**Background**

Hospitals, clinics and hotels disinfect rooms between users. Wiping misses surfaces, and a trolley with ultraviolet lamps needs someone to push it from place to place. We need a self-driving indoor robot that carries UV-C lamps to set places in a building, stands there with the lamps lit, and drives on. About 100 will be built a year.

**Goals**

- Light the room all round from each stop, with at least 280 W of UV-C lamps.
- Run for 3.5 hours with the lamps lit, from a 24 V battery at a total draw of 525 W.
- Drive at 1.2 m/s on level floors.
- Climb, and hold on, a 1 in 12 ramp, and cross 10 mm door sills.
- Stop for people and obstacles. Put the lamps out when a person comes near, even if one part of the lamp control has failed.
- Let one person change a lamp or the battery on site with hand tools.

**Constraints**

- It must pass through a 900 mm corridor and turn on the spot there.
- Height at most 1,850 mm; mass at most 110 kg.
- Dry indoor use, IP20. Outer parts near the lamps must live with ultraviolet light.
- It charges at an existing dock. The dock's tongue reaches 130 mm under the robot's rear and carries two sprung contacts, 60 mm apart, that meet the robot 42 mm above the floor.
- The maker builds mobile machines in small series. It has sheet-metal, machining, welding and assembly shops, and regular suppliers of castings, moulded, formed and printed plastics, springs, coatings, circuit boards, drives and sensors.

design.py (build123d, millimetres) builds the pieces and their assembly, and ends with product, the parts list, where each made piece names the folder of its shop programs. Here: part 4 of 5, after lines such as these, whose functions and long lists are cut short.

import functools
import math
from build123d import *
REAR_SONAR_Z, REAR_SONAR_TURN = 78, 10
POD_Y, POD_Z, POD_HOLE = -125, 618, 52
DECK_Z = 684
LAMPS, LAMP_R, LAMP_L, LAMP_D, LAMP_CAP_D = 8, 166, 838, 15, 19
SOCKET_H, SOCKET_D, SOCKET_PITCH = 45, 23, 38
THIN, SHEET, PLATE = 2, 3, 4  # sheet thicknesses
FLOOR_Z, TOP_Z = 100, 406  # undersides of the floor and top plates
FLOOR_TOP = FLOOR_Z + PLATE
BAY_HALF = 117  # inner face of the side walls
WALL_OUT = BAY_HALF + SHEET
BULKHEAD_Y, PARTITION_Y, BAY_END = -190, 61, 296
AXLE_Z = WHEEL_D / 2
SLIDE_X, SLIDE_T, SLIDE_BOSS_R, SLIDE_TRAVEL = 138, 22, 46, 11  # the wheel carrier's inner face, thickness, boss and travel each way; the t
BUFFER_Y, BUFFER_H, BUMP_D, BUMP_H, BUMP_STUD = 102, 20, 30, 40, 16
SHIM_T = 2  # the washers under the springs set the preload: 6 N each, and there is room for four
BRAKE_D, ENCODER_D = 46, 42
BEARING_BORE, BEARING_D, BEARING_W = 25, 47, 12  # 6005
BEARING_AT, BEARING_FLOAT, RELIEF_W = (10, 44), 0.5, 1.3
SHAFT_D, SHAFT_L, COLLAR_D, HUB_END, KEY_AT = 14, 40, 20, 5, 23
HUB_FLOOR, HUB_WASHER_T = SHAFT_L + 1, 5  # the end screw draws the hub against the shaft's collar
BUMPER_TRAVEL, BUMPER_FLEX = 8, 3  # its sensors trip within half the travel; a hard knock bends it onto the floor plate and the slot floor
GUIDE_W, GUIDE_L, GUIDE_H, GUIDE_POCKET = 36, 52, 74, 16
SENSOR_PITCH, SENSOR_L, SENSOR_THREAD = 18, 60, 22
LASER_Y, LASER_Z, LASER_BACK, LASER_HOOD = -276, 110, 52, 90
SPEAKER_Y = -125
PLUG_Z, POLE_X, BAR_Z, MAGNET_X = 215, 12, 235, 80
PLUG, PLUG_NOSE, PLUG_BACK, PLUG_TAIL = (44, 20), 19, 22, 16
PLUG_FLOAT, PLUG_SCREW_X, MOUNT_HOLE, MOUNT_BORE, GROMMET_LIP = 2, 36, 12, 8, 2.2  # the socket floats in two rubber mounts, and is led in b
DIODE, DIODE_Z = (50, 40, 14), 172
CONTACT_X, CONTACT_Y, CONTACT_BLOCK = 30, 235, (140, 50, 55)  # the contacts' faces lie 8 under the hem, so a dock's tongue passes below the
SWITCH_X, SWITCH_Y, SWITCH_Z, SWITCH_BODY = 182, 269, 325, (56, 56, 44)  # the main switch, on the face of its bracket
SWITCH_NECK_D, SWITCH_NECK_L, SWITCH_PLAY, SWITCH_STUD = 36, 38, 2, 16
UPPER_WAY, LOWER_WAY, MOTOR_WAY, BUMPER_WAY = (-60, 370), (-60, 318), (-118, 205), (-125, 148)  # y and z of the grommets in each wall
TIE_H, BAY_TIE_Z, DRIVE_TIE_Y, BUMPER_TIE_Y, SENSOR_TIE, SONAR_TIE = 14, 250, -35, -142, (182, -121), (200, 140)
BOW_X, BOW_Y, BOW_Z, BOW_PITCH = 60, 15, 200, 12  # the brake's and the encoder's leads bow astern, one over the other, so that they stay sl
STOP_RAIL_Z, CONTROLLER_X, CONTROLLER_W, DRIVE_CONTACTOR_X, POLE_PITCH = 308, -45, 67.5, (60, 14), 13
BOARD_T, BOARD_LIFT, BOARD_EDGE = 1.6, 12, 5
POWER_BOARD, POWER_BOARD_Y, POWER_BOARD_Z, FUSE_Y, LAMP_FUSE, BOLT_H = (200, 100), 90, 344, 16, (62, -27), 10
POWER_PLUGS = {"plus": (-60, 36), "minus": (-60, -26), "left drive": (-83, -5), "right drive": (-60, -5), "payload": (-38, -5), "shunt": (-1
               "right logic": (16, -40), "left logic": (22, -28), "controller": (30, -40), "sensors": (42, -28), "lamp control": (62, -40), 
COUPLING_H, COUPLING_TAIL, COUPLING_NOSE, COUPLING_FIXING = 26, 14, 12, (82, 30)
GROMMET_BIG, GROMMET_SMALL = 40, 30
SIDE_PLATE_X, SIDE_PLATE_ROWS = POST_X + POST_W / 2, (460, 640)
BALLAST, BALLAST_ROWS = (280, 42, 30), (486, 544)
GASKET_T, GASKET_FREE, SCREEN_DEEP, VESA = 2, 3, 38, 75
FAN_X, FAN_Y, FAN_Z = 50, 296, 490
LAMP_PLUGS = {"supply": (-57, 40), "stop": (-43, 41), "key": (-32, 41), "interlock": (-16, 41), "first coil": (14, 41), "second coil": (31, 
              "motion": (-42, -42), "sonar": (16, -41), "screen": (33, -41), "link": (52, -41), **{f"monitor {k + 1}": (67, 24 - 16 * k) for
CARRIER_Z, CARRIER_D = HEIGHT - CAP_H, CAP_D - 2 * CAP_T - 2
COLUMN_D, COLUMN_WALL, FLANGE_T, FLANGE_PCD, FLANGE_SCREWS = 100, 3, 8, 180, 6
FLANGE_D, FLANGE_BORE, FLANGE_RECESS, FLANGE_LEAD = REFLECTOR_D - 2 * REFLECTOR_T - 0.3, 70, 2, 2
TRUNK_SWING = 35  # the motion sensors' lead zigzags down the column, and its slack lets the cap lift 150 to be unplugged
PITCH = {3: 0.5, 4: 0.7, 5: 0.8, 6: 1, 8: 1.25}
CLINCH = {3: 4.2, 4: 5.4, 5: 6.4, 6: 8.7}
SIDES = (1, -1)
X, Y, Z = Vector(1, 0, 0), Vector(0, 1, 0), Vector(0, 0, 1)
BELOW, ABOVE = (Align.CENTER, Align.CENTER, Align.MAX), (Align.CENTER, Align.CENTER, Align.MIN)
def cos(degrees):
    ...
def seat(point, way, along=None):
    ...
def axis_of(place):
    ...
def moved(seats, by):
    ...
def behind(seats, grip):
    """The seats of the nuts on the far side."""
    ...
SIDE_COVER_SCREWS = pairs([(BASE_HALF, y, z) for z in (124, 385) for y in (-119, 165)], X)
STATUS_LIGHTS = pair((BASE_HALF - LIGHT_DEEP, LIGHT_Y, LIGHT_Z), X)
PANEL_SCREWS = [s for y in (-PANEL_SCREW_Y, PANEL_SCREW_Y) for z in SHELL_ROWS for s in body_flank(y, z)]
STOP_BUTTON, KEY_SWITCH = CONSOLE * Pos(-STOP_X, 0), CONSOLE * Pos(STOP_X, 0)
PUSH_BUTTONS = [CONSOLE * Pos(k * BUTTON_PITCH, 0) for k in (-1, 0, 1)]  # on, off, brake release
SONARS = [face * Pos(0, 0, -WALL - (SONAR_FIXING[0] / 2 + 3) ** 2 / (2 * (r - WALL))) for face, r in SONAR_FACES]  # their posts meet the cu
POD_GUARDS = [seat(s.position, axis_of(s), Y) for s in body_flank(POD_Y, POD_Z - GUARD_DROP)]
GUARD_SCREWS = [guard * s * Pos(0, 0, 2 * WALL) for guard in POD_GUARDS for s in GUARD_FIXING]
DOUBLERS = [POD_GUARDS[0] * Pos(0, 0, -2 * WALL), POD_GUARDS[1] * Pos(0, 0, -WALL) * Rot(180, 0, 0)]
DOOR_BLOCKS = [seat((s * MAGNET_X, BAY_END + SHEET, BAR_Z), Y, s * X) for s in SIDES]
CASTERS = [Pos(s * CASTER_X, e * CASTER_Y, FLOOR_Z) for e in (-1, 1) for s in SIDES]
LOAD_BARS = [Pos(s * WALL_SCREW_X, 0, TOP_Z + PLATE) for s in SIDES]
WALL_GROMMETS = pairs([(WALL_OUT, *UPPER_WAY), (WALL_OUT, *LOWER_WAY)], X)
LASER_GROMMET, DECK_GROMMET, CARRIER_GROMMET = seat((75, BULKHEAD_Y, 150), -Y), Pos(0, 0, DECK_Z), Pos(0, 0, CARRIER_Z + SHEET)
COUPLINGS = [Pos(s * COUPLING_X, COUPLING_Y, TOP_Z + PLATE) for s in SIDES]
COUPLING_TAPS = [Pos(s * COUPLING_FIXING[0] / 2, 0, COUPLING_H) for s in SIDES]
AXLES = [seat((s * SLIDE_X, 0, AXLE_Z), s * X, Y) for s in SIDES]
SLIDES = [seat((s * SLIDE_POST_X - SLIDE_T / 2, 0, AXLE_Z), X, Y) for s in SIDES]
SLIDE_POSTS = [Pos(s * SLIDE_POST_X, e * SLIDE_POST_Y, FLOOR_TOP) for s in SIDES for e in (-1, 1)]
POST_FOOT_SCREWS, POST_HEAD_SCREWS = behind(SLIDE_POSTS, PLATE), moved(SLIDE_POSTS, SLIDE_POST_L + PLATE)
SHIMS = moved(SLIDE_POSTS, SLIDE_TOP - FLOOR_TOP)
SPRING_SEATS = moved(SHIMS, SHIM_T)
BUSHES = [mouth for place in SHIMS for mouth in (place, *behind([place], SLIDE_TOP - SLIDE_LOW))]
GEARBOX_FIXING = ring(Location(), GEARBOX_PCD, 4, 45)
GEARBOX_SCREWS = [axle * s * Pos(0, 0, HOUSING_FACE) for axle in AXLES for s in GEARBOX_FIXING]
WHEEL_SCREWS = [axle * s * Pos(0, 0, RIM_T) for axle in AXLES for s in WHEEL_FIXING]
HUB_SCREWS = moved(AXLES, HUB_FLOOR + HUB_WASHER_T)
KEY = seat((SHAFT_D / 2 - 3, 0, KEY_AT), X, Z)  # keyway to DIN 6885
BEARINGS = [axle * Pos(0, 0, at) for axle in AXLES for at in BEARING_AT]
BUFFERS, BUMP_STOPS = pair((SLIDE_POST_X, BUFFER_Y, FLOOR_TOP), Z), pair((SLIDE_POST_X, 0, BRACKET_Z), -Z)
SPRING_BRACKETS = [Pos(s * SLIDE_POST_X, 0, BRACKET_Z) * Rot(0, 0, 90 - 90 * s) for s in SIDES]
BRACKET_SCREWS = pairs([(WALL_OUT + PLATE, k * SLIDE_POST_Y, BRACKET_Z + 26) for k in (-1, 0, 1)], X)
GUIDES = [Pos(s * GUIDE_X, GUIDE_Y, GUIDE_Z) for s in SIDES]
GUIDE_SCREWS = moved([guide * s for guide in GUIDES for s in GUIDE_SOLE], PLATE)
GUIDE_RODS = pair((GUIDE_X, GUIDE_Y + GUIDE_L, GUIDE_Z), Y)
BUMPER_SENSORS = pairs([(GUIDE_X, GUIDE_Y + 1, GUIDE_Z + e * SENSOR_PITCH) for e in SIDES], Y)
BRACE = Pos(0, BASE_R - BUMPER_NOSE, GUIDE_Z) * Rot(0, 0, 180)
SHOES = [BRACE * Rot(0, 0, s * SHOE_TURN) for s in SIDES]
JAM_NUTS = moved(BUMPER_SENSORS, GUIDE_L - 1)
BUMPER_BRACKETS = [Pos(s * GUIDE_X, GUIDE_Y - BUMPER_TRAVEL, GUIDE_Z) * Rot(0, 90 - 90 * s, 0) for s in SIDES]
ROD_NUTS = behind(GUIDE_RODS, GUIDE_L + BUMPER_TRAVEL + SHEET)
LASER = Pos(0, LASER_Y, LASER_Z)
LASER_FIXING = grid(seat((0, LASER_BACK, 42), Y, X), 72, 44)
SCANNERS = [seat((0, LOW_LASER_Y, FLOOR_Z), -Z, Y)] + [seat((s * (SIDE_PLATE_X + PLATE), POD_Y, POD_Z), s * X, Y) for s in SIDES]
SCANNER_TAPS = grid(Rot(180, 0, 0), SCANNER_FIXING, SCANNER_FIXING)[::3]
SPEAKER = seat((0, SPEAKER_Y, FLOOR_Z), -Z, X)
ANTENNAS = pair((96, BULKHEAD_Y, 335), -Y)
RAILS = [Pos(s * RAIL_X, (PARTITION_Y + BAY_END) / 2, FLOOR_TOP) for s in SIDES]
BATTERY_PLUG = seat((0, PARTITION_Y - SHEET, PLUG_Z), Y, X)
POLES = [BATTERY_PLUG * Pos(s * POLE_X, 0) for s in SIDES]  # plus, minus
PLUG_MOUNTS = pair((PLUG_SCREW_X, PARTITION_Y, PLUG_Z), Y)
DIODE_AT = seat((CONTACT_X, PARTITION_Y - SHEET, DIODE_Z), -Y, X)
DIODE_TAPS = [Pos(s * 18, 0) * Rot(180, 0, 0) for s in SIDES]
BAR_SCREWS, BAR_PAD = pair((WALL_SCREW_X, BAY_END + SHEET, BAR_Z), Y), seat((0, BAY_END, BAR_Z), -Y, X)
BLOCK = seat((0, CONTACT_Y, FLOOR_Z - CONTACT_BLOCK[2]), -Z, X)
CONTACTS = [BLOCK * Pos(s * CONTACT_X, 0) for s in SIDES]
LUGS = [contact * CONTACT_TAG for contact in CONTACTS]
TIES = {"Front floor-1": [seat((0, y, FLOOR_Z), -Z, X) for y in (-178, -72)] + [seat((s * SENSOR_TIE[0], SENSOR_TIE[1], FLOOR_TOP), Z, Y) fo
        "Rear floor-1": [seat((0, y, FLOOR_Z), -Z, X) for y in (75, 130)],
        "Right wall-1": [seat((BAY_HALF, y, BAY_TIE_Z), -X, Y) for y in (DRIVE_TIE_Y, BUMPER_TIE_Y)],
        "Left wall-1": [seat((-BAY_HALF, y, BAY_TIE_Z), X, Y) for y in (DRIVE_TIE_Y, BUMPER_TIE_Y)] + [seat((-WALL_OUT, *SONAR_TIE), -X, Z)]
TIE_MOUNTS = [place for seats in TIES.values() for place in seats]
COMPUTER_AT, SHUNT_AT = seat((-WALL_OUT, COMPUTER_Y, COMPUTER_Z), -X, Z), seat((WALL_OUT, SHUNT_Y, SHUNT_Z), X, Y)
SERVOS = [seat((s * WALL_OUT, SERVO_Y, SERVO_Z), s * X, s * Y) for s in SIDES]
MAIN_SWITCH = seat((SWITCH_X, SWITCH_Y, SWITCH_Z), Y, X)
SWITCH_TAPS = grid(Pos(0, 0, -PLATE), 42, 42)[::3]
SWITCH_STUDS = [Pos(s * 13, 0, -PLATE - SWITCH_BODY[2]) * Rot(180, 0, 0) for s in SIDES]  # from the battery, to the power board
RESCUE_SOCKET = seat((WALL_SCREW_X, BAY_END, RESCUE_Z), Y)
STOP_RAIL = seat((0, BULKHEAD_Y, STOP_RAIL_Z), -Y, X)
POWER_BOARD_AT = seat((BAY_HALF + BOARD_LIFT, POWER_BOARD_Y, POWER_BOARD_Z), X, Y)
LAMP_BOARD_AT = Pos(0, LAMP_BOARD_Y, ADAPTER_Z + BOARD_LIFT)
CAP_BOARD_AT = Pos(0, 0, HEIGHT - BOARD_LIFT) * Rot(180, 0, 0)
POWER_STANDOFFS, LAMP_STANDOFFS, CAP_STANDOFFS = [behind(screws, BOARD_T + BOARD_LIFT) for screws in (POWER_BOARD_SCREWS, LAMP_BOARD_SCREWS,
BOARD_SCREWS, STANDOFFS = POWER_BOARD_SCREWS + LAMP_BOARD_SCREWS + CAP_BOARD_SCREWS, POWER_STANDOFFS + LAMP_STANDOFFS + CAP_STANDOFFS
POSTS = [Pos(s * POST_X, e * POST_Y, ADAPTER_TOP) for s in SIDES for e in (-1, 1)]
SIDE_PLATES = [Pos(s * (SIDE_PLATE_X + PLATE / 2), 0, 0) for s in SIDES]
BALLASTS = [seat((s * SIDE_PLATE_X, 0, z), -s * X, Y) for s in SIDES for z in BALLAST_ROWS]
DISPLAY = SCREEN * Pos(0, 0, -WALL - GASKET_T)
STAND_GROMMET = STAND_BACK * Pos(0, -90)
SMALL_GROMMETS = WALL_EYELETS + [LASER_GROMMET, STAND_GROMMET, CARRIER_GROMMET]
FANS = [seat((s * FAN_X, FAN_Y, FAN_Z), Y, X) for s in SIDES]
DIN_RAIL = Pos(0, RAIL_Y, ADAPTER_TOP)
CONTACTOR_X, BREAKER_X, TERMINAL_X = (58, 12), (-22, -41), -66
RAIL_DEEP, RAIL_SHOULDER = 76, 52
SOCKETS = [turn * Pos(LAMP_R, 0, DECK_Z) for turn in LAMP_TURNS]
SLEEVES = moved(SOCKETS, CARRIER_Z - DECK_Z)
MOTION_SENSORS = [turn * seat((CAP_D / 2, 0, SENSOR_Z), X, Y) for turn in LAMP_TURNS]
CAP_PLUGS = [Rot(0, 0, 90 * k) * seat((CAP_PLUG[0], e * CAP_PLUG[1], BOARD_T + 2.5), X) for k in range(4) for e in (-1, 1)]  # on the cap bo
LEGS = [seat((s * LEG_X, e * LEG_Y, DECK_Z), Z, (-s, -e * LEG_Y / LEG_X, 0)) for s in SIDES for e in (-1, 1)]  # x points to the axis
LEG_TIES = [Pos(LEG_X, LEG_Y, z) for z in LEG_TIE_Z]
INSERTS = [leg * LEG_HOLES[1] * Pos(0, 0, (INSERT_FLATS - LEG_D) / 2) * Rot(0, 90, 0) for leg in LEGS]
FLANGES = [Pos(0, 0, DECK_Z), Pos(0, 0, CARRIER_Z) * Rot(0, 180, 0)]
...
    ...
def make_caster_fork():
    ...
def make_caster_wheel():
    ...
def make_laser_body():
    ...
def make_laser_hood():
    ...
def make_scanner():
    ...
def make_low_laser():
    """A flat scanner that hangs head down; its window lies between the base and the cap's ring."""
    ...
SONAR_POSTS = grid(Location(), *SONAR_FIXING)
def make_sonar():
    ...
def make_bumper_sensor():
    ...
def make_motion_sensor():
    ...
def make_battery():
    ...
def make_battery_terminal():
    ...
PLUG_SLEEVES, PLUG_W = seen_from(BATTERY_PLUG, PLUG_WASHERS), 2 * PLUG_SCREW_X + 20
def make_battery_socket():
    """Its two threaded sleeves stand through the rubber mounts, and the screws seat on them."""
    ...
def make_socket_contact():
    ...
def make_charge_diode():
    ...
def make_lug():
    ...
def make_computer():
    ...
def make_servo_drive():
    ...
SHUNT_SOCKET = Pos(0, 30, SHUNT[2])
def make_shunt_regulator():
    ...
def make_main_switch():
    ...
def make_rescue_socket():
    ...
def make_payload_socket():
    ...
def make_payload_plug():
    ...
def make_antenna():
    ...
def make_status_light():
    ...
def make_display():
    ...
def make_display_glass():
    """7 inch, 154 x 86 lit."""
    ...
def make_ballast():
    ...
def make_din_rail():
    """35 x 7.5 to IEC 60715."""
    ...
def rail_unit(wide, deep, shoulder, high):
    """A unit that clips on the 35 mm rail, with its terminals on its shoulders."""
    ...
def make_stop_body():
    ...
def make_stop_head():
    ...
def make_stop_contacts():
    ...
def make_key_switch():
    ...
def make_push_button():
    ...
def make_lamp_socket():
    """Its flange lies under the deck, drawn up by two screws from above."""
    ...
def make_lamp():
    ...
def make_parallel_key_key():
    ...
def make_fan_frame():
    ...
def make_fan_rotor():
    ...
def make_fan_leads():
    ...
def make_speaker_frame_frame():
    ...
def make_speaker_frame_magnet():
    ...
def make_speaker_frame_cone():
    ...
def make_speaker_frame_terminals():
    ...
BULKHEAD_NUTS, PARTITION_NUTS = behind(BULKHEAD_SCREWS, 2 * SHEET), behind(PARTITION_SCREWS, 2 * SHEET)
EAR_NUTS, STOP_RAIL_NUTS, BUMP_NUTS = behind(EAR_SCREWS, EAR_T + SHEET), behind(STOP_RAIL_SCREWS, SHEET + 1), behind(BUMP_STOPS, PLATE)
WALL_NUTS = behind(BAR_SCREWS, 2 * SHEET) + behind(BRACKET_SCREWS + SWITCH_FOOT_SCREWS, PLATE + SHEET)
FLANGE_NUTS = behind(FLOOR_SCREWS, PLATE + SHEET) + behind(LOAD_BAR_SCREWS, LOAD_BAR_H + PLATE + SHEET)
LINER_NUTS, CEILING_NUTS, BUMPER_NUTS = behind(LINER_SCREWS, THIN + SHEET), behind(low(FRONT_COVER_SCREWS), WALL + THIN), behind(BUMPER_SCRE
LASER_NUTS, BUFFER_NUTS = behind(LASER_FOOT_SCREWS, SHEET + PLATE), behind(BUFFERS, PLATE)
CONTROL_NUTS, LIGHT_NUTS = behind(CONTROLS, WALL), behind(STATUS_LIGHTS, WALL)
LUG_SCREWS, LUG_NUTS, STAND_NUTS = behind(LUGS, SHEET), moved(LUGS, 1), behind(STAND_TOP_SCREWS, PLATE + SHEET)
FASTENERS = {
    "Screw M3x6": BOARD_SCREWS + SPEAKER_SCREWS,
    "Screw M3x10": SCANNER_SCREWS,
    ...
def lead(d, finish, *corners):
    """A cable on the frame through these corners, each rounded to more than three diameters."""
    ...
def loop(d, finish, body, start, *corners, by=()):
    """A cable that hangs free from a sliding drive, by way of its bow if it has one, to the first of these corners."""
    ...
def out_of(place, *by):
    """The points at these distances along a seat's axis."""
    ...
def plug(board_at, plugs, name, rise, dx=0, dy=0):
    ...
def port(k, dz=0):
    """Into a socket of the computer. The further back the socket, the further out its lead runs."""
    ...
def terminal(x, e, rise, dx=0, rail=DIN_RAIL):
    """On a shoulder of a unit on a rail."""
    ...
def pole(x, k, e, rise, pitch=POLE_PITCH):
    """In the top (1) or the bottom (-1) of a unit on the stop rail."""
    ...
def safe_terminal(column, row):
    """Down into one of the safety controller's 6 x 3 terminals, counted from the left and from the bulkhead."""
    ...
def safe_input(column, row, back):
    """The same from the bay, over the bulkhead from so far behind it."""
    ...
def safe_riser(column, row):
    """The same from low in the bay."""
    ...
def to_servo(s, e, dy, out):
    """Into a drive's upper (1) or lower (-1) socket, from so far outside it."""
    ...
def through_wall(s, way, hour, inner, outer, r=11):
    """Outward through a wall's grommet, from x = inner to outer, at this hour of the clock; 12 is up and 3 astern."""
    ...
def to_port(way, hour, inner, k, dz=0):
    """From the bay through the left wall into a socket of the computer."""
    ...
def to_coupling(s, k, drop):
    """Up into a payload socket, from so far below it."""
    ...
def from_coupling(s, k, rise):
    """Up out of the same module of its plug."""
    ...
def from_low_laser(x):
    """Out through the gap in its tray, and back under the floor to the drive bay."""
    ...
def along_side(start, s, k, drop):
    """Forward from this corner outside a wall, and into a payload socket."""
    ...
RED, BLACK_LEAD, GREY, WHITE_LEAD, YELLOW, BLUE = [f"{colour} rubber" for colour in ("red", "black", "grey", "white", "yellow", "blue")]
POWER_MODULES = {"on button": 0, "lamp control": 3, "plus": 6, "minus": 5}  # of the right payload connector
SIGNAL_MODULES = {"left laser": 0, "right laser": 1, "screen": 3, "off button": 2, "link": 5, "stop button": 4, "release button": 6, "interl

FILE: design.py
def supply_leads():
    """From the battery and its charge contacts to the power board, and from there to the loads."""
    power, stud = functools.partial(plug, POWER_BOARD_AT, POWER_PLUGS), lambda k, out: out_of(MAIN_SWITCH * SWITCH_STUDS[k], SWITCH_STUD, SWITCH_STUD + out)
    bolt = lambda name, rise: out_of(POWER_BOARD_AT * Pos(*POWER_PLUGS[name], BOARD_T), rise, BOLT_H)
    inward = lambda start, way, hour, inner: [*start, *through_wall(1, way, hour, inner, start[1].X)[::-1]]
    first, second = DRIVE_CONTACTOR_X
    cables = []
    for e, colour, contact, name in zip(SIDES, (RED, BLACK_LEAD), POLES, ("plus", "minus")):
        start, tail = out_of(contact * Pos(0, -1.9), -PLUG_TAIL)[0], out_of(contact * Pos(0, 3.9), -PLUG_TAIL, -PLUG_TAIL - 22)
        lug = [*out_of(LUGS[SIDES.index(e)] * seat((16, 0, 3), X), 0, 17), (e * 3, 150, 83), (e * 3, 66, 83), (e * CONTACT_X, 39, 83), (e * CONTACT_X, 39, 115)]
        way = through_wall(1, LOWER_WAY, 4.5 + 1.5 * e, 90, 170, 10)
        out, payload = [start, (start.X, way[0].Y, start.Z), *way], power("payload", 82 + 3 * e, dy=2.85 * e)
        if e > 0:
            cables += [lead(7, RED, *out, (170, -10, 280), (SWITCH_X + 13, 130, 280), *stud(0, 45)[::-1]),
                       lead(7, RED, *stud(1, 26), (SWITCH_X, 150, bolt(name, 0)[0].Z), *bolt(name, SWITCH_X - POWER_BOARD_AT.position.X)),
                       lead(4, RED, *lug, *out_of(DIODE_AT * seat((0, -DIODE[1] / 2, 8), -Y), 16, 0)), lead(4, RED, *out_of(DIODE_AT * Pos(POLE_X - CONTACT_X, 10, DIODE[2]), 0, 24), *tail[::-1])]
        else:
            cables += [lead(7, colour, *out, *bolt(name, 40)), lead(4, colour, *lug, (-POLE_X, tail[1].Y, 180), *tail[::-1])]
        cables.append(lead(4.5, colour, *payload, *along_side(payload[1], 1, POWER_MODULES[name], 20 - 3 * e)))
    for n, (s, side) in enumerate(zip(SIDES, ("right", "left"))):
        feed, out = pole(first, n - 1, 1, 26 + 8 * n)[::-1], pole(second, -n, 1, 44 + 6 * n)
        to_drive = through_wall(s, UPPER_WAY, 12 - n, 92, 190)
        cables += [
            lead(4.5, RED, *inward(power(f"{side} drive", 52 - 7 * n, dy=3.6), UPPER_WAY, 3 + 1.5 * n, feed[0].X), *feed),
            lead(4.5, RED, *pole(first, n - 1, -1, 17), *pole(second, n - 1, -1, 17)[::-1]),
            lead(4.5, RED, *out, (out[1].X, to_drive[0].Y, out[1].Z), *to_drive, *to_servo(s, 1, -15, 38))]
    lamp_control, rescue = power("lamp control", 96), out_of(RESCUE_SOCKET, -16, -60)
    return cables + [
        lead(4.5, BLACK_LEAD, *power("right drive", 68, dy=-3.6), *to_servo(1, 1, -23, 46)),
        lead(4.5, BLACK_LEAD, *inward(power("left drive", 38, dy=-3.6), UPPER_WAY, 6, 90), *through_wall(-1, UPPER_WAY, 10, 92, 196), *to_servo(-1, 1, -23, 44)),
        lead(4, BLACK_LEAD, *power("right logic", 54), (184, -20, 296), *to_servo(1, 1, 22, 32)),
        lead(4, BLACK_LEAD, *inward(power("left logic", 60), LOWER_WAY, 1.5, 90), *through_wall(-1, UPPER_WAY, 7, 92, 170), *to_servo(-1, 1, 22, 18)),
        lead(4, BLACK_LEAD, *inward(power("controller", 66), LOWER_WAY, 7.7, safe_terminal(5, 2)[0].X), *safe_input(5, 2, 70)),
        lead(4, BLACK_LEAD, *inward(power("sensors", 72), LOWER_WAY, 12, 90), *to_port(LOWER_WAY, 12, 90, 14)),
        lead(4, BLACK_LEAD, *inward(power("computer", 80), LOWER_WAY, 9, 90), *to_port(LOWER_WAY, 9, 90, 15)),
        lead(4.5, BLACK_LEAD, *lamp_control, (lamp_control[1].X, -60, 296), *along_side(lamp_control[1], 1, POWER_MODULES["lamp control"], 30)),
        lead(5, BLACK_LEAD, *power("shunt", 42), *out_of(SHUNT_AT * SHUNT_SOCKET, 22, 4)),
        lead(5, BLACK_LEAD, *rescue, (185, 185, 270), *power("rescue", 46)[::-1])]


def safety_leads():
    """All that the safety controller reads and holds."""
    cables = []
    for n, (s, side) in enumerate(zip(SIDES, ("right", "left"))):
        carrier, column, tie_x = f"{side} carrier", 3 - 3 * n, s * (BAY_HALF - TIE_H)
        tied = lambda y: [(tie_x, y, BAY_TIE_Z + dz) for dz in (-8, 22)]
        bow = lambda e: [["frame", (s * BOW_X, BOW_Y, BOW_Z + e * BOW_PITCH / 2), (s, 0, 0)]]
        cables += [
            loop(3.5, RED, carrier, (s * (SLIDE_X + BRAKE_AT - 15), -0.3 * BRAKE_D, AXLE_Z + 0.4 * BRAKE_D), *tied(DRIVE_TIE_Y + 3 * s), *safe_riser(column, 1), by=bow(s)),
            loop(4, YELLOW, carrier, (s * (SLIDE_X + ENCODER_AT - 3), -0.3 * ENCODER_D, AXLE_Z + 0.4 * ENCODER_D), *tied(DRIVE_TIE_Y - 3 * s), *safe_riser(column + 1, 1), by=bow(-s)),
            lead(3.5, YELLOW, *terminal(CONTROLLER_X, s, 54, rail=STOP_RAIL), *terminal(DRIVE_CONTACTOR_X[n], s, 54, rail=STOP_RAIL)[::-1]),
            lead(3, YELLOW, *to_servo(s, 1, 14, 25)[::-1], *through_wall(s, UPPER_WAY, 8, 92, 177)[::-1], *safe_input(column + 2, 1, 90))]
        for e, sensor in zip(SIDES, BUMPER_SENSORS[n::2]):
            back, way = out_of(sensor, SENSOR_L, SENSOR_L + 12), through_wall(s, BUMPER_WAY, 3 - 3 * e, BAY_HALF - TIE_H - 3 * e, 142, 5)[::-1]
            clip = [] if e > 0 else [(s * (SENSOR_TIE[0] + dx), SENSOR_TIE[1] + 4, FLOOR_TOP + TIE_H + 4) for dx in (10, -10)]
            rise = [(way[1].X, BUMPER_TIE_Y, z) for z in (190, BAY_TIE_Z + 22)]
            cables.append(lead(3, YELLOW, *back, *clip, *way, *rise, *safe_riser(4 - 4 * n + (e * s < 0), 0)))
    return cables + [
        lead(5, YELLOW, (57, LASER_Y + 14, 154), (75, LASER_Y + 14, 154), (73, -150, 154), *safe_riser(3, 0)),  # the two front lasers' outputs and field selection
        lead(4.5, YELLOW, *from_low_laser(2.6), (2.6, -40, 190), *safe_riser(2, 0)),
        lead(3, GREY, *to_port(UPPER_WAY, 1, 92, 3)[::-1], *safe_input(4, 2, 100)),
        *[lead(4.5, YELLOW, *to_coupling(-1, SIGNAL_MODULES[name], drop)[::-1], *safe_terminal(column, 2)) for name, drop, column in (("release button", 15, 0), ("interlock", 20, 1), ("stop button", 26, 2))]]


def data_leads():
    """The drives' own leads, and those of the computer."""
    socket_y, cables = PARTITION_Y - SHEET - 11, []
    for n, (s, side) in enumerate(zip(SIDES, ("right", "left"))):
        carrier, sonar = f"{side} carrier", out_of(SONARS[2 - n], -22, -37 - 5 * n)
        tie = Vector(-WALL_OUT - TIE_H, *SONAR_TIE) + Vector(3 * s, 0, 0)
        cables += [
            loop(8, "orange rubber", carrier, (s * (SLIDE_X + MOTOR_AT - 20), -27, AXLE_Z + 36), *through_wall(s, MOTOR_WAY, 1.5, BAY_HALF - 3, 190, 4), *to_servo(s, -1, 13, 38)),
            loop(4, GREY, carrier, (s * (SLIDE_X + ENCODER_AT - 10), -0.3 * ENCODER_D, AXLE_Z + 0.4 * ENCODER_D), *through_wall(s, MOTOR_WAY, 7.5, BAY_HALF - 9, 176, 7), *to_servo(s, -1, -12, 24)),
            lead(2.5, BLACK_LEAD, *out_of(ANTENNAS[n], -10, -80 + 20 * n), *to_port(UPPER_WAY, 3 + n, 92, 1 - n)),
            lead(4, GREY, *sonar, (tie.X, BAY_END + 12, REAR_SONAR_Z - 3 * s), (tie.X, BAY_END + 12, tie.Z), tie - Y * 30, *port(18 + n)),
            lead(2, (RED, BLACK_LEAD)[n], (s * 3, SPEAKER_Y + 29, FLOOR_Z + 20), (s * 3, SPEAKER_Y + 50, FLOOR_Z + 20), (s * 3, SPEAKER_Y + 50, 170), *to_port(LOWER_WAY, 6.5 + 0.3 * s, 90, 12, 2 * s))]
    for k, name in enumerate(("left laser", "right laser", "off button", "screen", "link"), 5):
        module = SIGNAL_MODULES[name]
        cables.append(lead(4.5, BLUE, *port(k)[::-1], *along_side(port(k)[0], -1, module, 16 + 6 * (module // 2))))
    on_button = to_coupling(1, POWER_MODULES["on button"], 16)
    return cables + [
        lead(4.5, BLUE, (57, LASER_Y + 6, 146), (81, LASER_Y + 6, 146), (79, -125, 146), (0, -95, 300), *to_port(UPPER_WAY, 2, 90, 2)),
        lead(4.5, BLUE, *from_low_laser(-2.6), (-2.6, -40, 170), *to_port(LOWER_WAY, 5, 90, 11)),
        lead(4, GREY, *out_of(STATUS_LIGHTS[0], -16, -30), *through_wall(1, LOWER_WAY, 10.5, 90, 220)[::-1], *to_port(LOWER_WAY, 10.5, 90, 13)),
        lead(4, GREY, *out_of(STATUS_LIGHTS[1], -16, -36), *port(16)),
        lead(4, GREY, *port(4)[::-1], (-200, -40, 390), *to_servo(-1, 1, -5, 48)),
        lead(4, GREY, *to_servo(-1, 1, 5, 32)[::-1], through_wall(-1, UPPER_WAY, 9, 0, 184)[1], through_wall(1, UPPER_WAY, 9, 0, 184)[1], *to_servo(1, 1, 5, 32)),
        lead(3, GREY, (-PLUG_W / 2, socket_y, PLUG_Z), (-80, socket_y, PLUG_Z), *to_port(LOWER_WAY, 3, 80, 10)),
        lead(4, GREY, (PLUG_W / 2, socket_y, PLUG_Z), (80, socket_y, PLUG_Z), (100, -90, 290), (100, -170, on_button[0].Z), (100, BULKHEAD_Y - 16, on_button[0].Z), *on_button)]


def body_leads():
    """From the two payload plugs up."""
    lamps = functools.partial(plug, LAMP_BOARD_AT, LAMP_PLUGS)
    power, signal = lambda name, rise: from_coupling(1, POWER_MODULES[name], rise), lambda name, rise: from_coupling(-1, SIGNAL_MODULES[name], rise)
    scanner_x, cables = SIDE_PLATE_X + PLATE + 14, []
    for n, (s, side) in enumerate(zip(SIDES, ("right", "left"))):
        cables += [
            lead(4.5, (RED, BLACK_LEAD)[n], *power(("plus", "minus")[n], 50 - 20 * n), *terminal((CONTACTOR_X[0], TERMINAL_X)[n], -1, 42 + 5 * s)[::-1]),
            lead(4.5, BLUE, (s * scanner_x, POD_Y + 36, POD_Z), (s * scanner_x, -40, POD_Z), (s * 200, -40, POD_Z), *signal(f"{side} laser", 120 + 8 * s)[::-1]),
            lead(3.6, RED, *terminal(CONTACTOR_X[1], -1, 26 - 4 * s, -4 * s), *terminal(BREAKER_X[n], -1, 26 - 4 * s)[::-1]),
            lead(3.5, GREY, *terminal(CONTACTOR_X[n], -1, 20, 14), *lamps(("first coil", "second coil")[n], 56 + 4 * s)[::-1]),
            lead(2.8, BLACK_LEAD, *[(s * FAN_X, FAN_Y + 0.7, FAN_Z + rise) for rise in (52, 68)], (s * FAN_X, 200, FAN_Z + 68), (s * 110, 170, 460), (s * 110, -30, 460), *lamps(f"{side} fan", 24)[::-1])]
        for row, z in enumerate(BALLAST_ROWS):
            inner = s * (SIDE_PLATE_X - BALLAST[2] - 4)
            cables += [
                lead(3.2, RED, *terminal(BREAKER_X[n], 1, 64 + 8 * row, s * (4 - 8 * row)), (s * 150, 8, z), (inner, 8, z)),
                lead(3.2, BLACK_LEAD, *terminal(TERMINAL_X, 1, 78 + 8 * row, s * (9 - 6 * row)), (s * 140, -6, z), (inner, -6, z)),
                lead(2.5, GREY, (inner, -16, z), (s * 130, -16, z), *lamps(f"monitor {2 * n + row + 1}", 40 + 14 * row + 6 * n)[::-1])]
            for e in SIDES:
                x, y = (LAMP_R * cos(turn) for turn in ((67.5, 22.5), (22.5, 67.5))[row])
                cables.append(lead(5, WHITE_LEAD, (inner, e * 100, z), (s * 160, e * 100, z), (s * x, e * y, 620), (s * x, e * y, DECK_Z - 16)))
    for sensor in MOTION_SENSORS:
        socket = min((CAP_BOARD_AT * place for place in CAP_PLUGS), key=lambda place: (place.position - sensor.position).length)
        cables.append(lead(2.5, WHITE_LEAD, *out_of(sensor, -20, -40), *out_of(socket, 24, 4)))
    slack = [(TRUNK_SWING * (-1) ** k, 0, CARRIER_Z - 110 - 100 * k) for k in range(8)]
    return cables + [
        lead(6, WHITE_LEAD, *out_of(CAP_BOARD_AT, BOARD_T, 70), *slack, (0, 0, DECK_Z + 60), (0, 0, 630), *lamps("motion", 150)[::-1]),
        lead(4, GREY, *out_of(PUSH_BUTTONS[0], -37, -70), *power("on button", 100)[::-1]),
        lead(4, GREY, *out_of(PUSH_BUTTONS[1], -37, -70), *signal("off button", 90)[::-1]),
        lead(4.5, YELLOW, *out_of(PUSH_BUTTONS[2], -37, -80), *signal("release button", 76)[::-1]),
        lead(4.5, YELLOW, *out_of(STOP_BUTTON * Pos(-5, 14), -47, -80), *signal("stop button", 104)[::-1]),
        lead(4, YELLOW, *out_of(STOP_BUTTON * Pos(5, 14), -47, -80), *lamps("stop", 130)[::-1]),
        lead(4, GREY, *out_of(KEY_SWITCH, -45, -75), *lamps("key", 140)[::-1]),
        lead(4.5, YELLOW, *signal("interlock", 40), *lamps("interlock", 90)[::-1]),
        lead(4.5, RED, *terminal(CONTACTOR_X[0], 1, 22), *terminal(CONTACTOR_X[1], 1, 22)[::-1]),
        lead(4.5, BLACK_LEAD, *power("lamp control", 64), *lamps("supply", 104)[::-1]),
        lead(4, GREY, *out_of(DISPLAY * Pos(8, 0), -SCREEN_DEEP - 4, -SCREEN_DEEP - 50), *lamps("screen", 90)[::-1]),
        lead(4.5, BLUE, *out_of(DISPLAY * Pos(-8, 0), -SCREEN_DEEP - 4, -SCREEN_DEEP - 60), *signal("screen", 70)[::-1]),
        lead(4, GREY, *out_of(SONARS[0], -22, -34), *out_of(STAND_GROMMET, 14, -30), *lamps("sonar", 40)[::-1]),
        lead(4, GREY, *lamps("link", 64), *signal("link", 24)[::-1])]


def wiring():
    return supply_leads() + safety_leads() + data_leads() + body_leads()


# ================================================================ names and steps for product
def copies(name, *numbers):
    return [f"{name}-{n}" for n in numbers]


def every(name, count):
    return copies(name, *range(1, count + 1))


def named(*groups):
    """The copies of the fasteners on these seats."""
    names = {id(place): f"{name}-{k + 1}" for name, seats in FASTENERS.items() for k, place in enumerate(seats)}
    return [names[id(place)] for seats in groups for place in seats]


def on(s, seats):
    return [place for place in seats if s * place.position.X > 0]


def put(names, way=Z, travel=120):
    return [{"put": [names] if isinstance(names, str) else names, "from": tuple(way), "travel": travel}]


def put_each(names, seats, travel=45):
    """Each copy along the axis of its own seat."""
    steps = {}
    for name, place in zip(names, seats):
        steps.setdefault(tuple(round(v, 5) + 0 for v in axis_of(place)), []).append(name)
    return [step for way, batch in steps.items() for step in put(batch, way, travel)]


def under_tab(name, s):
    """Onto a wall, passing under the top plate's cover tab."""
    return [{"put": [name], "path": [(s * 50, 0, 0), (0, 0, -25), (s * 150, 0, 0)]}]


def fit(*groups):
    return [step for seats in groups for step in put_each(named(seats), seats)]


def group(name, first, *steps):
    return [{"group": name, "steps": [{"put": [first] if isinstance(first, str) else first}, *[step for part in steps for step in part]]}]


def tap(d, seats, deep, pitch=None, male=False):
    """The threads of a bought part."""
    return [{"male": male, "d": d, "pitch": pitch or PITCH[d], "from": tuple(s.position), "to": tuple((s * Pos(0, 0, -deep)).position)} for s in seats]


def stud(d, pitch, deep):
    return tap(d, [Location()], deep, pitch, male=True)


def made(name, material, finish, **more):
    return {name: {"folder": name.lower().replace(" ", "_"), "material": material, "finish": finish, **more}}


def bought(name, what, material, finish, grams, **more):
    return {name: {"bought": what, "material": material, "finish": finish, "grams": grams, **more}}


def ties(sheet):
    """The tie mounts on this sheet."""
    return [f"Tie mount-{k}" for k, place in enumerate(TIE_MOUNTS, 1) if any(place is own for own in TIES[sheet])]


def stick(sheet):
    return put_each(ties(sheet), TIES[sheet])


def bushes(n):
    return copies("Bush", *range(4 * n - 3, 4 * n + 1))


def drive_steps(s, side, n):
    """One wheel with its gearmotor and carrier, built on the bench and slid in from the side; then its posts, springs and bracket."""
    out, both = s * X, (2 * n - 1, 2 * n)
    bearing = lambda k: copies("Bearing outer ring", k) + copies("Bearing inner ring", k)
    lowered = lambda names, rise: [{"put": names, "path": [(0, 0, rise), (s * 150, 0, 0)]}]
    return (
        group(f"{side} hub", f"Bearing housing-{n}", put(bearing(2 * n), -out), put([f"Outer spacer-{n}", f"Inner spacer-{n}"], -out), put(bearing(2 * n - 1), -out), put(f"Bore circlip-{n}", -out),
              put(f"Wheel hub-{n}", out), put(f"Shaft circlip-{n}", -out))
        + group(f"{side} gearmotor", [f"{part}-{n}" for part in GEARMOTOR_PARTS], put(f"Key-{n}", Y, 20))
        + group(f"{side} drive", f"Wheel carrier-{n}", put_each(bushes(n), on(s, BUSHES)), put(f"@{side} hub", out), put(f"@{side} gearmotor", -out), fit(on(s, GEARBOX_SCREWS)),
                put(f"Hub washer-{n}", out), fit(on(s, HUB_SCREWS)), put([f"Rim-{n}", f"Tyre-{n}"], out), fit(on(s, WHEEL_SCREWS)))
        + put(f"@{side} drive", out, 300) + lowered(copies("Guide post", *both), 100) + fit(on(s, POST_FOOT_SCREWS)) + lowered(copies("Spring shim", *both), 60) + lowered(copies("Suspension spring", *both), 60)
        + group(f"{side} spring top", f"Spring bracket-{n}", put(f"Bump stop-{n}", -Z), fit(on(s, BUMP_NUTS)))
        + [{"put": [f"@{side} spring top"], "path": [(0, 0, 8), (s * 12, 0, 0), (0, 0, 22), (s * 150, 0, 0)]}] + fit(on(s, POST_HEAD_SCREWS), on(s, BRACKET_SCREWS)))


def guide_steps(s, side, n):
    return (
        group(f"{side} bumper bracket", f"Bumper bracket-{n}", fit(on(s, BUMPER_NUTS)))
        + group(f"{side} guide", f"Guide block-{n}", put(copies("Bumper sensor", n, n + 2), Y), fit(on(s, JAM_NUTS)), put(f"Return spring-{n}", -Y), put(f"Guide rod-{n}", Y), put(f"@{side} bumper bracket", -Y), fit(on(s, ROD_NUTS)))
        + put(f"@{side} guide") + fit(on(s, GUIDE_SCREWS)))


def cover_steps(s, side, n):
    return (
        group(f"{side} cover", f"{side.title()} cover-1", put(f"Status light-{n}", s * X), fit(on(s, LIGHT_NUTS))) + put(f"@{side} cover", s * X) + fit(on(s, SIDE_COVER_SCREWS))
        + group(f"{side} panel", f"{side.title()} panel-1", put(f"Panel doubler-{n}", -s * X), put(f"Pod guard-{n}", s * X), fit(on(s, GUARD_SCREWS))) + put(f"@{side} panel", s * X) + fit(on(s, PANEL_SCREWS)))


GEARMOTOR_PARTS = ("Gearbox", "Gearbox output", "Motor stator", "Motor rotor", "Brake coil", "Brake disc", "Encoder", "Encoder disc")
BOTH = list(zip(SIDES, ("right", "left"), (1, 2)))
ON_RAILS = {"DIN rail-1": ["Terminal block-1", *copies("Circuit breaker", 2, 1), *copies("Lamp contactor", 2, 1)], "DIN rail-2": ["Safety controller-1", *copies("Drive contactor", 2, 1)]}
CASTER_NAMES = ("front right", "front left", "rear right", "rear left")

if __name__ == "__main__":
    def each(shape, places):
        return [place * shape for place in places]

    def fastener(name, shape):
        return each(shape, FASTENERS[name])

    assembly = Compound(children=[
        Location() * make_front_floor(),  # Front floor-1
        Location() * make_rear_floor(),  # Rear floor-1
        Location() * make_right_wall(),  # Right wall-1
        Location() * make_left_wall(),  # Left wall-1
        Location() * make_bulkhead(),  # Bulkhead-1
        Location() * make_partition(),  # Partition-1
        Location() * make_top_plate(),  # Top plate-1
        *each(make_load_bar(), LOAD_BARS),  # Load bar
        *each(make_caster_plate(), CASTERS),  # Caster plate
        *each(make_caster_fork(), CASTERS),  # Caster fork
        *each(make_caster_wheel(), [place * CASTER_AXLE for place in CASTERS]),  # Caster wheel
        *each(make_slide_post(), SLIDE_POSTS),  # Guide post
        *each(make_bush(), BUSHES),  # Bush
        *each(make_wheel_carrier(), SLIDES),  # Wheel carrier
        *each(make_bearing_housing(), AXLES),  # Bearing housing
        *each(make_outer_ring(), BEARINGS),  # Bearing outer ring
        *each(sleeve(BEARING_BORE, 32, BEARING_W), BEARINGS),  # Bearing inner ring
        *each(make_outer_spacer(), moved(BEARINGS[::2], BEARING_W)),  # Outer spacer
        *each(make_inner_spacer(), moved(BEARINGS[::2], BEARING_W)),  # Inner spacer
        *each(make_bore_circlip(), moved(BEARINGS[::2], -1.75 - BEARING_FLOAT)),  # Bore circlip
        *each(make_shaft_circlip(), moved(BEARINGS[::2], -1.2) + moved(SLEEVES, SHEET + 0.1)),  # Shaft circlip
        *each(make_wheel_hub(), AXLES),  # Wheel hub
        *each(make_parallel_key_key(), [axle * KEY for axle in AXLES]),  # Key
        *each(make_hub_washer(), moved(AXLES, HUB_FLOOR)),  # Hub washer
        *each(make_gearbox(), AXLES),  # Gearbox
        *each(make_gearbox_output(), AXLES),  # Gearbox output
        *each(make_motor_stator(), AXLES),  # Motor stator
        *each(make_motor_rotor(), AXLES),  # Motor rotor
        *each(make_brake_coil(), AXLES),  # Brake coil
        *each(make_brake_disc(), AXLES),  # Brake disc
        *each(make_encoder(), AXLES),  # Encoder
        *each(make_encoder_disc(), AXLES),  # Encoder disc
        *each(make_rim(), AXLES),  # Rim
        *each(make_tyre(), AXLES),  # Tyre
        *each(sleeve(13, 20, SHIM_T), SHIMS),  # Spring shim
        *each(make_suspension_spring(), SPRING_SEATS),  # Suspension spring
        *each(make_spring_bracket(), SPRING_BRACKETS),  # Spring bracket
        *each(buffer(20, BUFFER_H, 6, 10), BUFFERS),  # Buffer
        *each(buffer(BUMP_D, BUMP_H, 8, BUMP_STUD), BUMP_STOPS),  # Bump stop
        *each(make_guide_block(), GUIDES),  # Guide block
        *each(make_guide_rod(), GUIDE_RODS),  # Guide rod
        *each(make_return_spring(), moved(GUIDE_RODS, -GUIDE_L - BUMPER_TRAVEL)),  # Return spring
        *each(make_bumper_bracket(), BUMPER_BRACKETS),  # Bumper bracket
        *each(make_bumper_sensor(), BUMPER_SENSORS),  # Bumper sensor
        LASER * make_laser_body(),  # Safety laser-1
        LASER * make_laser_hood(),  # Safety laser hood-1
        Location() * make_laser_bracket(),  # Laser bracket-1
        SCANNERS[0] * make_low_laser(),  # Low laser-1
        Location() * make_low_laser_tray(),  # Low laser tray-1
        *each(make_scanner(), SCANNERS[1:]),  # Obstacle laser
        Location() * make_slot_floor(),  # Slot floor-1
        Location() * make_slot_ceiling(),  # Slot ceiling-1
        SPEAKER * make_speaker_frame_frame(),  # Speaker frame-1
        SPEAKER * make_speaker_frame_magnet(),  # Speaker magnet-1
        SPEAKER * make_speaker_frame_cone(),  # Speaker cone-1
        SPEAKER * make_speaker_frame_terminals(),  # Speaker terminals-1
        *each(make_antenna(), ANTENNAS),  # Antenna
        *each(make_battery_rail(), RAILS),  # Battery rail
        Location() * make_battery(),  # Battery-1
        *each(make_battery_terminal(), POLES),  # Battery terminal
        BATTERY_PLUG * make_battery_socket(),  # Battery socket-1
        *each(make_socket_contact(), POLES),  # Socket contact
        *each(grommet(MOUNT_HOLE, SHEET, (MOUNT_HOLE - MOUNT_BORE) / 2), PLUG_MOUNTS),  # Socket mount
        DIODE_AT * make_charge_diode(),  # Charge diode-1
        Location() * make_battery_bar(),  # Battery bar-1
        BAR_PAD * make_battery_pad(),  # Battery pad-1

        BLOCK * make_contact_block(),  # Contact block-1
        *each(make_charge_contact(), CONTACTS),  # Charge contact
        *each(make_lug(), LUGS),  # Ring terminal
        Location() * make_switch_bracket(),  # Switch bracket-1
        MAIN_SWITCH * make_main_switch(),  # Main switch-1
        RESCUE_SOCKET * make_rescue_socket(),  # Rescue socket-1
        SHUNT_AT * make_shunt_regulator(),  # Shunt regulator-1
        COMPUTER_AT * make_computer(),  # Navigation computer-1
        *each(make_servo_drive(), SERVOS),  # Servo drive
        POWER_BOARD_AT * make_power_board(),  # Power board-1
        STOP_RAIL * Pos(CONTROLLER_X, 0) * rail_unit(CONTROLLER_W, RAIL_DEEP, RAIL_SHOULDER, 100),  # Safety controller-1
        *each(rail_unit(45, RAIL_DEEP, RAIL_SHOULDER, 84), [STOP_RAIL * Pos(x, 0) for x in DRIVE_CONTACTOR_X]),  # Drive contactor
        *each(grommet(GROMMET_SMALL, SHEET), SMALL_GROMMETS),  # Small grommet
        *each(grommet(GROMMET_BIG, SHEET), WALL_GROMMETS),  # Wall grommet
        DECK_GROMMET * grommet(GROMMET_BIG, PLATE),  # Big grommet-1
        *each(make_payload_socket(), COUPLINGS),  # Payload socket
        *each(make_payload_plug(), moved(COUPLINGS, COUPLING_H)),  # Payload plug
        *each(make_tie_mount(), TIE_MOUNTS),  # Tie mount
        Location() * make_bumper(),  # Bumper-1
        BRACE * make_bumper_brace(),  # Bumper brace-1
        *each(make_bumper_shoe(), SHOES),  # Bumper shoe
        Location() * make_front_cover(),  # Front cover-1
        Location() * make_right_cover(),  # Right cover-1
        Location() * make_left_cover(),  # Left cover-1
        Location() * make_rear_cover(),  # Rear cover-1
        Location() * make_battery_door(),  # Battery door-1
        *each(make_door_ledge(), LEDGES),  # Door ledge
        *each(make_door_block(), DOOR_BLOCKS),  # Door block
        *each(Cylinder(6, 3, align=ABOVE), DOOR_BLOCKS),  # Magnet
        *each(make_status_light(), STATUS_LIGHTS),  # Status light
        *each(make_sonar(), SONARS),  # Sonar pair
        Location() * make_adapter_plate(),  # Adapter plate-1
        *each(make_post(), POSTS),  # Post
        *each(make_side_plate(), SIDE_PLATES),  # Side plate
        *each(make_ballast(), BALLASTS),  # Ballast
        Location() * make_fan_bracket(),  # Fan bracket-1
        *each(make_fan_frame(), FANS),  # Fan frame
        *each(make_fan_rotor(), FANS),  # Fan rotor
        *each(make_fan_leads(), FANS),  # Fan leads
        *each(make_din_rail(), [DIN_RAIL, STOP_RAIL]),  # DIN rail
        *each(rail_unit(45, RAIL_DEEP, RAIL_SHOULDER, 84), [DIN_RAIL * Pos(x, 0) for x in CONTACTOR_X]),  # Lamp contactor
        *each(rail_unit(18, 80, RAIL_SHOULDER, 72), [DIN_RAIL * Pos(x, 0) for x in BREAKER_X]),  # Circuit breaker
        DIN_RAIL * Pos(TERMINAL_X, 0) * rail_unit(28, 72, RAIL_SHOULDER, 56),  # Terminal block-1
        LAMP_BOARD_AT * make_lamp_board(),  # Lamp board-1
        Location() * make_screen_stand(),  # Screen stand-1
        DISPLAY * make_display(),  # Touchscreen-1
        DISPLAY * make_display_glass(),  # Touchscreen glass-1
        DISPLAY * make_screen_gasket(),  # Screen gasket-1
        Location() * make_front_shell(),  # Front shell-1
        Location() * make_rear_shell(),  # Rear shell-1
        Location() * make_right_panel(),  # Right panel-1
        Location() * make_left_panel(),  # Left panel-1
        *each(make_panel_doubler(), DOUBLERS),  # Panel doubler
        *each(make_pod_guard(), POD_GUARDS),  # Pod guard
        STOP_BUTTON * make_stop_body(),  # Stop button body-1
        STOP_BUTTON * make_stop_head(),  # Stop button head-1
        STOP_BUTTON * make_stop_contacts(),  # Stop button contacts-1
        KEY_SWITCH * make_key_switch(),  # Key switch-1
        *each(make_push_button(), PUSH_BUTTONS),  # Push button
        Location() * make_deck(),  # Deck-1
        *each(make_column_flange(), FLANGES),  # Column flange
        Pos(0, 0, DECK_Z + FLANGE_T - FLANGE_RECESS) * make_column(),  # Column-1
        Pos(0, 0, DECK_Z) * make_reflector(),  # Reflector-1
        Location() * make_lamp_carrier(),  # Lamp carrier-1
        *each(make_guard_leg(), LEGS),  # Guard leg
        *each(make_leg_foot(), LEGS),  # Leg foot
        *each(make_leg_insert(), INSERTS),  # Leg insert
        *each(make_cable_tie(), LEG_TIES),  # Cable tie
        *each(make_lamp_socket(), SOCKETS),  # Lampholder
        *each(make_lamp(), moved(SOCKETS, SOCKET_H)),  # UV lamp
        *each(make_lamp_sleeve(), SLEEVES),  # Sleeve
        Pos(0, 0, CARRIER_Z) * make_cap(),  # Cap-1
        *each(make_motion_sensor(), MOTION_SENSORS),  # Motion sensor
        CAP_BOARD_AT * make_cap_board(),  # Cap board-1
        *fastener("Screw M3x6", button_screw(3, 6)),  # Screw M3x6
        *fastener("Screw M3x10", button_screw(3, 10)),  # Screw M3x10
        *fastener("Screw M4x6", button_screw(4, 6)),  # Screw M4x6
        *fastener("Screw M4x10", button_screw(4, 10)),  # Screw M4x10
        *fastener("Fan screw", make_fan_screw()),  # Fan screw
        *fastener("Screw M5x10", button_screw(5, 10)),  # Screw M5x10
        *fastener("Screw M5x16", button_screw(5, 16)),  # Screw M5x16
        *fastener("Screw M5x20", button_screw(5, 20)),  # Screw M5x20
        *fastener("Screw M6x12", button_screw(6, 12)),  # Screw M6x12
        *fastener("Screw M6x16", button_screw(6, 16)),  # Screw M6x16
        *fastener("Screw M8x20", button_screw(8, 20)),  # Screw M8x20
        *fastener("Hub screw", cap_screw(6, 16)),  # Hub screw
        *fastener("Gearbox screw", cap_screw(6, 40)),  # Gearbox screw
        *fastener("Sunk screw M3x10", sunk_screw(3, 10)),  # Sunk screw M3x10
        *fastener("Sunk screw M4x12", sunk_screw(4, 12)),  # Sunk screw M4x12
        *fastener("Sunk screw M5x16", sunk_screw(5, 16)),  # Sunk screw M5x16
        *fastener("Sunk screw M6x25", sunk_screw(6, 25)),  # Sunk screw M6x25
        *fastener("Sunk screw M6x60", sunk_screw(6, 60)),  # Sunk screw M6x60
        *fastener("Large washer", sleeve(5.3, 15, 1)),  # Large washer
        *fastener("Tapping screw", make_tapping_screw()),  # Tapping screw
        *fastener("Clinch nut M4", clinch_nut(4)),  # Clinch nut M4
        *fastener("Clinch nut M5", clinch_nut(5)),  # Clinch nut M5
        *fastener("Clinch nut M6", clinch_nut(6)),  # Clinch nut M6
        *each(sleeve(3, CLINCH[3], BOARD_LIFT), behind(STANDOFFS, 0)),  # Standoff
        *fastener("Lock nut M4", nut(4, 7, 3.2, 5)),  # Lock nut M4
        *fastener("Lock nut M6", nut(6, 10, 5.2, 7)),  # Lock nut M6
        *fastener("Lock nut M8", nut(8, 13, 6.8, 9.2)),  # Lock nut M8
        *fastener("Antenna nut", nut(6, 10, 3.2)),  # Antenna nut
        *fastener("Panel nut M8", nut(8, 13, 4)),  # Panel nut M8
        *fastener("Panel nut M12", nut(12, 14, 3)),  # Panel nut M12
        *fastener("Panel nut M22", nut(22, 26, 5, flange_d=36)),  # Panel nut M22
    ])

    SHEET_METAL, BAR, STEEL = "aluminium 5052-H32", "aluminium 6061-T6", "mild steel S235"
    WHITE, PALE, BLACK = "#e6e0e4 paint", "#d6d2d4 paint", "black paint"
    GEARMOTOR = "servo gearmotor 24 V 200 W 0.5 N m, planetary gearbox 30:1 with lip seal, spring-applied brake 0.3 N m 6 W, 512-count encoder with two separate outputs, Hall sensors"
    CASTER = "swivel castor, top plate 77 x 67, 75 x 25 conductive polyurethane, 75 kg"
    DRIVE_WHEEL = "drive wheel 200 x 50, non-marking foam-filled rubber on an aluminium rim, 150 kg"
    BATTERY = "lithium iron phosphate battery pack 25.6 V 72 Ah, with protection circuit, 80 A fuse, thermistor and remote on-off input"
    SOCKET = "floating blind-mate connector 100 A with signal pins"
    SAFETY_LASER = "safety laser scanner 24 V 8 W, 240 degrees, 15 m, two safety outputs, switched fields"
    TOUCHSCREEN = "7 inch touchscreen with computer, 24 V 12 W, VESA 75"
    FAN = "axial fan 80 x 80 x 25, 24 V, 64 m3/h"
    LOUDSPEAKER = "full-range loudspeaker 66 x 66 x 33, 8 ohm, 5 W"
    STOP = "emergency stop button 22 mm, 40 mm head, twist release, 3 NC"
    pressed = {"Front floor-1": LASER_NUTS, "Rear floor-1": BUFFER_NUTS, "Bulkhead-1": BULKHEAD_NUTS + LINER_NUTS + STOP_RAIL_NUTS, "Partition-1": PARTITION_NUTS, "Cap-1": CAP_STANDOFFS,
               "Slot ceiling-1": CEILING_NUTS, "Screen stand-1": STAND_NUTS, "Adapter plate-1": LAMP_STANDOFFS, **{f"{side.title()} wall-1": on(s, WALL_NUTS + FLANGE_NUTS + EAR_NUTS + POWER_STANDOFFS) for s, side, n in BOTH},
               **{f"Bumper bracket-{n}": on(s, BUMPER_NUTS) for s, side, n in BOTH}}

    product = {
        "name": "Techi UV disinfection robot",
        "yearly": 100,
        "pieces": {
            **made("Front floor", STEEL, BLACK), **made("Rear floor", STEEL, BLACK), **made("Right wall", STEEL, BLACK), **made("Left wall", STEEL, BLACK),
            **made("Bulkhead", STEEL, BLACK), **made("Partition", STEEL, BLACK), **made("Top plate", SHEET_METAL, BLACK), **made("Load bar", BAR, "aluminium"),
            **made("Wheel carrier", BAR, "aluminium"), **made("Bearing housing", "steel C45", "blackened steel"),
            **made("Outer spacer", BAR, "aluminium"), **made("Inner spacer", BAR, "aluminium"), **made("Wheel hub", "steel C45", "blackened steel"), **made("Hub washer", "steel C45", "blackened steel"),
            **made("Suspension spring", "spring steel", "zinc steel"), **made("Spring bracket", "structural steel S355", "zinc steel"),
            **made("Guide block", "acetal (POM)", "black plastic"), **made("Return spring", "stainless steel 304", "stainless steel"), **made("Bumper bracket", STEEL, BLACK), **made("Bumper brace", SHEET_METAL, "aluminium"),
            **made("Laser bracket", SHEET_METAL, BLACK), **made("Slot floor", SHEET_METAL, BLACK), **made("Slot ceiling", SHEET_METAL, BLACK), **made("Low laser tray", SHEET_METAL, BLACK),
            **made("Battery rail", "acetal (POM)", "black plastic"), **made("Battery bar", STEEL, "zinc steel"), **made("Battery pad", "foam", "grey foam"), **made("Contact block", "acetal (POM)", "black plastic"),
            **made("Charge contact", "copper", "nickel"), **made("Switch bracket", SHEET_METAL, "aluminium"), **made("Bumper shoe", "ABS", "grey plastic"),
            **made("Cap board", "FR4", "green plastic"), **made("Power board", "FR4", "green plastic"), **made("Lamp board", "FR4", "green plastic"),
            **made("Bumper", "ASA", PALE), **made("Front cover", "ABS V0", WHITE), **made("Right cover", "ABS V0", WHITE), **made("Left cover", "ABS V0", WHITE), **made("Rear cover", "ABS V0", WHITE),
            **made("Battery door", "ABS V0", WHITE), **made("Door block", "ABS", "grey plastic"), **made("Door ledge", "ABS V0", "grey plastic"),
            **made("Adapter plate", SHEET_METAL, "aluminium"), **made("Post", BAR, "aluminium"), **made("Side plate", SHEET_METAL, "aluminium"), **made("Screen stand", SHEET_METAL, "aluminium"),
            **made("Fan bracket", SHEET_METAL, "aluminium"), **made("Screen gasket", "foam", "grey foam"), **made("Front shell", "ABS V0", WHITE), **made("Rear shell", "ABS V0", WHITE),
            **made("Right panel", "ABS V0", WHITE), **made("Left panel", "ABS V0", WHITE),
            **made("Panel doubler", "ABS V0", "grey plastic"), **made("Pod guard", "ASA", "#25308c plastic"), **made("Deck", SHEET_METAL, "polished aluminium"), **made("Column flange", BAR, "aluminium"), **made("Column", BAR, "aluminium"),
            **made("Reflector", SHEET_METAL, "polished aluminium"), **made("Lamp carrier", SHEET_METAL, "aluminium"), **made("Guard leg", STEEL, "#3a3d3f paint"), **made("Leg foot", STEEL, "#3a3d3f paint"),
            **made("Leg insert", BAR, "aluminium"), **made("Sleeve", "PTFE", "white plastic"), **made("Cap", SHEET_METAL, "#14161e paint"),
            **bought("Caster plate", CASTER, "zinc steel", "blackened steel", 153), **bought("Caster fork", CASTER, "zinc steel", "blackened steel", 194), **bought("Caster wheel", CASTER, "rubber", "black rubber", 87),
            **bought("Gearbox", GEARMOTOR, "steel", "blackened steel", 1350, threads=tap(6, GEARBOX_FIXING, 13)), **bought("Gearbox output", GEARMOTOR, "steel", "steel", 450, threads=tap(6, [Pos(0, 0, SHAFT_L)], 16)),
            **bought("Motor stator", GEARMOTOR, "steel", "black paint", 1000), **bought("Motor rotor", GEARMOTOR, "steel", "steel", 340),
            **bought("Brake coil", GEARMOTOR, "steel", "zinc steel", 180), **bought("Brake disc", GEARMOTOR, "steel", "blackened steel", 18),
            **bought("Encoder", GEARMOTOR, "PC", "black plastic", 30), **bought("Encoder disc", GEARMOTOR, "stainless steel 304", "stainless steel", 5),
            **bought("Rim", DRIVE_WHEEL, "aluminium", "aluminium", 430), **bought("Tyre", DRIVE_WHEEL, "rubber", "dark grey rubber", 800),
            "Bearing outer ring": {"bought": "BEARING 6005"}, "Bearing inner ring": {"bought": "BEARING 6005"}, "Magnet": {"bought": "MAGNET 12x3"},
            **bought("Bush", "wrapped composite bush 12 x 14 x 15, PTFE lined", "steel", "tin", 4.6),
            **bought("Guide post", "hardened and ground shaft 12 f7 x 144, both ends tapped M6", "steel", "chrome", 120, threads=tap(6, SLIDE_POST_ENDS, SLIDE_POST_TAP)),
            **bought("Spring shim", "small washer ISO 7092 M12, 13 x 20 x 2", "steel", "zinc steel", 2.8),
            **bought("Bore circlip", "bore circlip DIN 472 47 x 1.75, groove 49.5 x 1.85", "spring steel", "blackened steel", 6.5),
            **bought("Shaft circlip", "shaft circlip DIN 471 25 x 1.2, groove 23.9 x 1.3", "spring steel", "blackened steel", 1.8),
            **bought("Key", "parallel key DIN6885 A 5 x 5 x 25, steel C45", "steel C45", "steel", 4.7),
            **bought("Buffer", "rubber buffer 20 x 20, one stud M6 x 10", "rubber NR", "black rubber", 14, threads=stud(6, 1, 10)),
            **bought("Bump stop", "rubber buffer 30 x 40, one stud M8 x 16", "rubber NR", "black rubber", 45, threads=stud(8, 1.25, BUMP_STUD)),
            **bought("Guide rod", "shoulder screw 8 x 60, M6, ISO 7379, 12.9", "steel", "blackened steel", 31, threads=tap(6, [Pos(0, 0, -GUIDE_L - BUMPER_TRAVEL)], 11, male=True)),
            **bought("Bumper sensor", "inductive proximity sensor M8 x 1, 24 V, 6 mm on steel", "stainless steel 304", "stainless steel", 20, threads=tap(8, [Pos(0, 0, SENSOR_L)], SENSOR_L, 1, male=True)),
            **bought("Safety laser", SAFETY_LASER, "aluminium", BLACK, 1000, threads=tap(5, LASER_FIXING, 9)), **bought("Safety laser hood", SAFETY_LASER, "PC", "black plastic", 200),
            **bought("Obstacle laser", "2D laser scanner 24 V 4 W, 270 degrees, 4 m, switched fields with two outputs, PL b", "PC", "black plastic", 250, threads=tap(3, SCANNER_TAPS, 8)),
            **bought("Low laser", "flat 2D laser scanner 70 x 70 x 43, 24 V 4 W, 270 degrees, 4 m, switched fields with two outputs, PL b", "PC", "black plastic", 210, threads=tap(3, SCANNER_TAPS, 8)),
            **bought("Sonar pair", "ultrasonic range sensor pair 40 kHz, 24 V, 2 m, output 0 to 5 V", "ABS", "black plastic", 35, threads=tap(3, SONAR_POSTS, 9)),
            **bought("Speaker frame", LOUDSPEAKER, "zinc steel", "zinc steel", 88), **bought("Speaker magnet", LOUDSPEAKER, "hard ferrite", "black ferrite", 47),
            **bought("Speaker cone", LOUDSPEAKER, "paper", "black paper", 2.2, flexible=True), **bought("Speaker terminals", LOUDSPEAKER, "tinned brass on fibre board", "tin", 0.5),
            **bought("Antenna", "dual-band stub antenna, bulkhead mount M6", "ABS", "black plastic", 12, threads=stud(6, 1, 10)),
            **bought("Battery", BATTERY, "ABS", "dark grey plastic", 19000), **bought("Battery terminal", BATTERY, "copper", "silver", 9), **bought("Socket contact", SOCKET, "copper", "silver", 23),
            **bought("Battery socket", SOCKET, "PBT-GF30 V0", "black plastic", 70, threads=tap(5, PLUG_SLEEVES, 11)),
            **bought("Socket mount", "rubber grommet for a 12 mm hole, 8 mm bore, 3 mm panel", "rubber", "black rubber", 1, flexible=True),
            **bought("Charge diode", "ideal diode module 12 to 36 V, 40 A, with 30 A fuse", "PA6", "black plastic", 60, threads=tap(3, DIODE_TAPS, 9)), **bought("Ring terminal", "ring terminal M4, 4 mm2", "copper", "tin", 2),
            **bought("Navigation computer", "fanless navigation computer 12 V 22 W with gyroscope, radio, CAN, amplifier and sensor ports on a 24 V feed of their own", "aluminium", "dark grey paint", 950),
            **bought("Servo drive", "servo motor driver 18 to 36 V, 15 A, 30 A peak, with inrush limiter, separate logic supply, encoder input, quick-stop input and CAN", "aluminium", "blue paint", 260),
            **bought("Safety controller", "configurable safety controller 24 V 6 W, 24 inputs, two encoder inputs for safe speed and direction, 12 self-testing outputs of 0.5 A, PL e, rail clip", "PA6", "yellow plastic", 420),
            **bought("Shunt regulator", "shunt regulator 30.5 V with its braking resistor, 300 W for 2 s", "aluminium", "aluminium", 160),
            **bought("Main switch", "battery isolator 48 V 100 A, knob that takes a padlock, M8 studs", "PA6-GF30 V0", "red plastic", 210, threads=tap(4, SWITCH_TAPS, 9)),
            **bought("Rescue socket", "M12 power socket, keyed, 2 poles of 12 A", "brass", "nickel", 18, threads=stud(12, 1, 16)),
            **bought("Payload socket", "modular panel connector, eight keyed modules for 40 A, signals or Ethernet", "PA6-GF30 V0", "grey plastic", 130, threads=tap(4, COUPLING_TAPS, 9)),
            **bought("Payload plug", "modular connector hood with screw lock, eight keyed modules for 40 A, signals or Ethernet", "PA6-GF30 V0", "grey plastic", 140),
            **bought("Drive contactor", "DC contactor, two poles of 32 A and a mirror contact, coil 24 V 2.4 W, rail clip", "PA6", "grey plastic", 420),
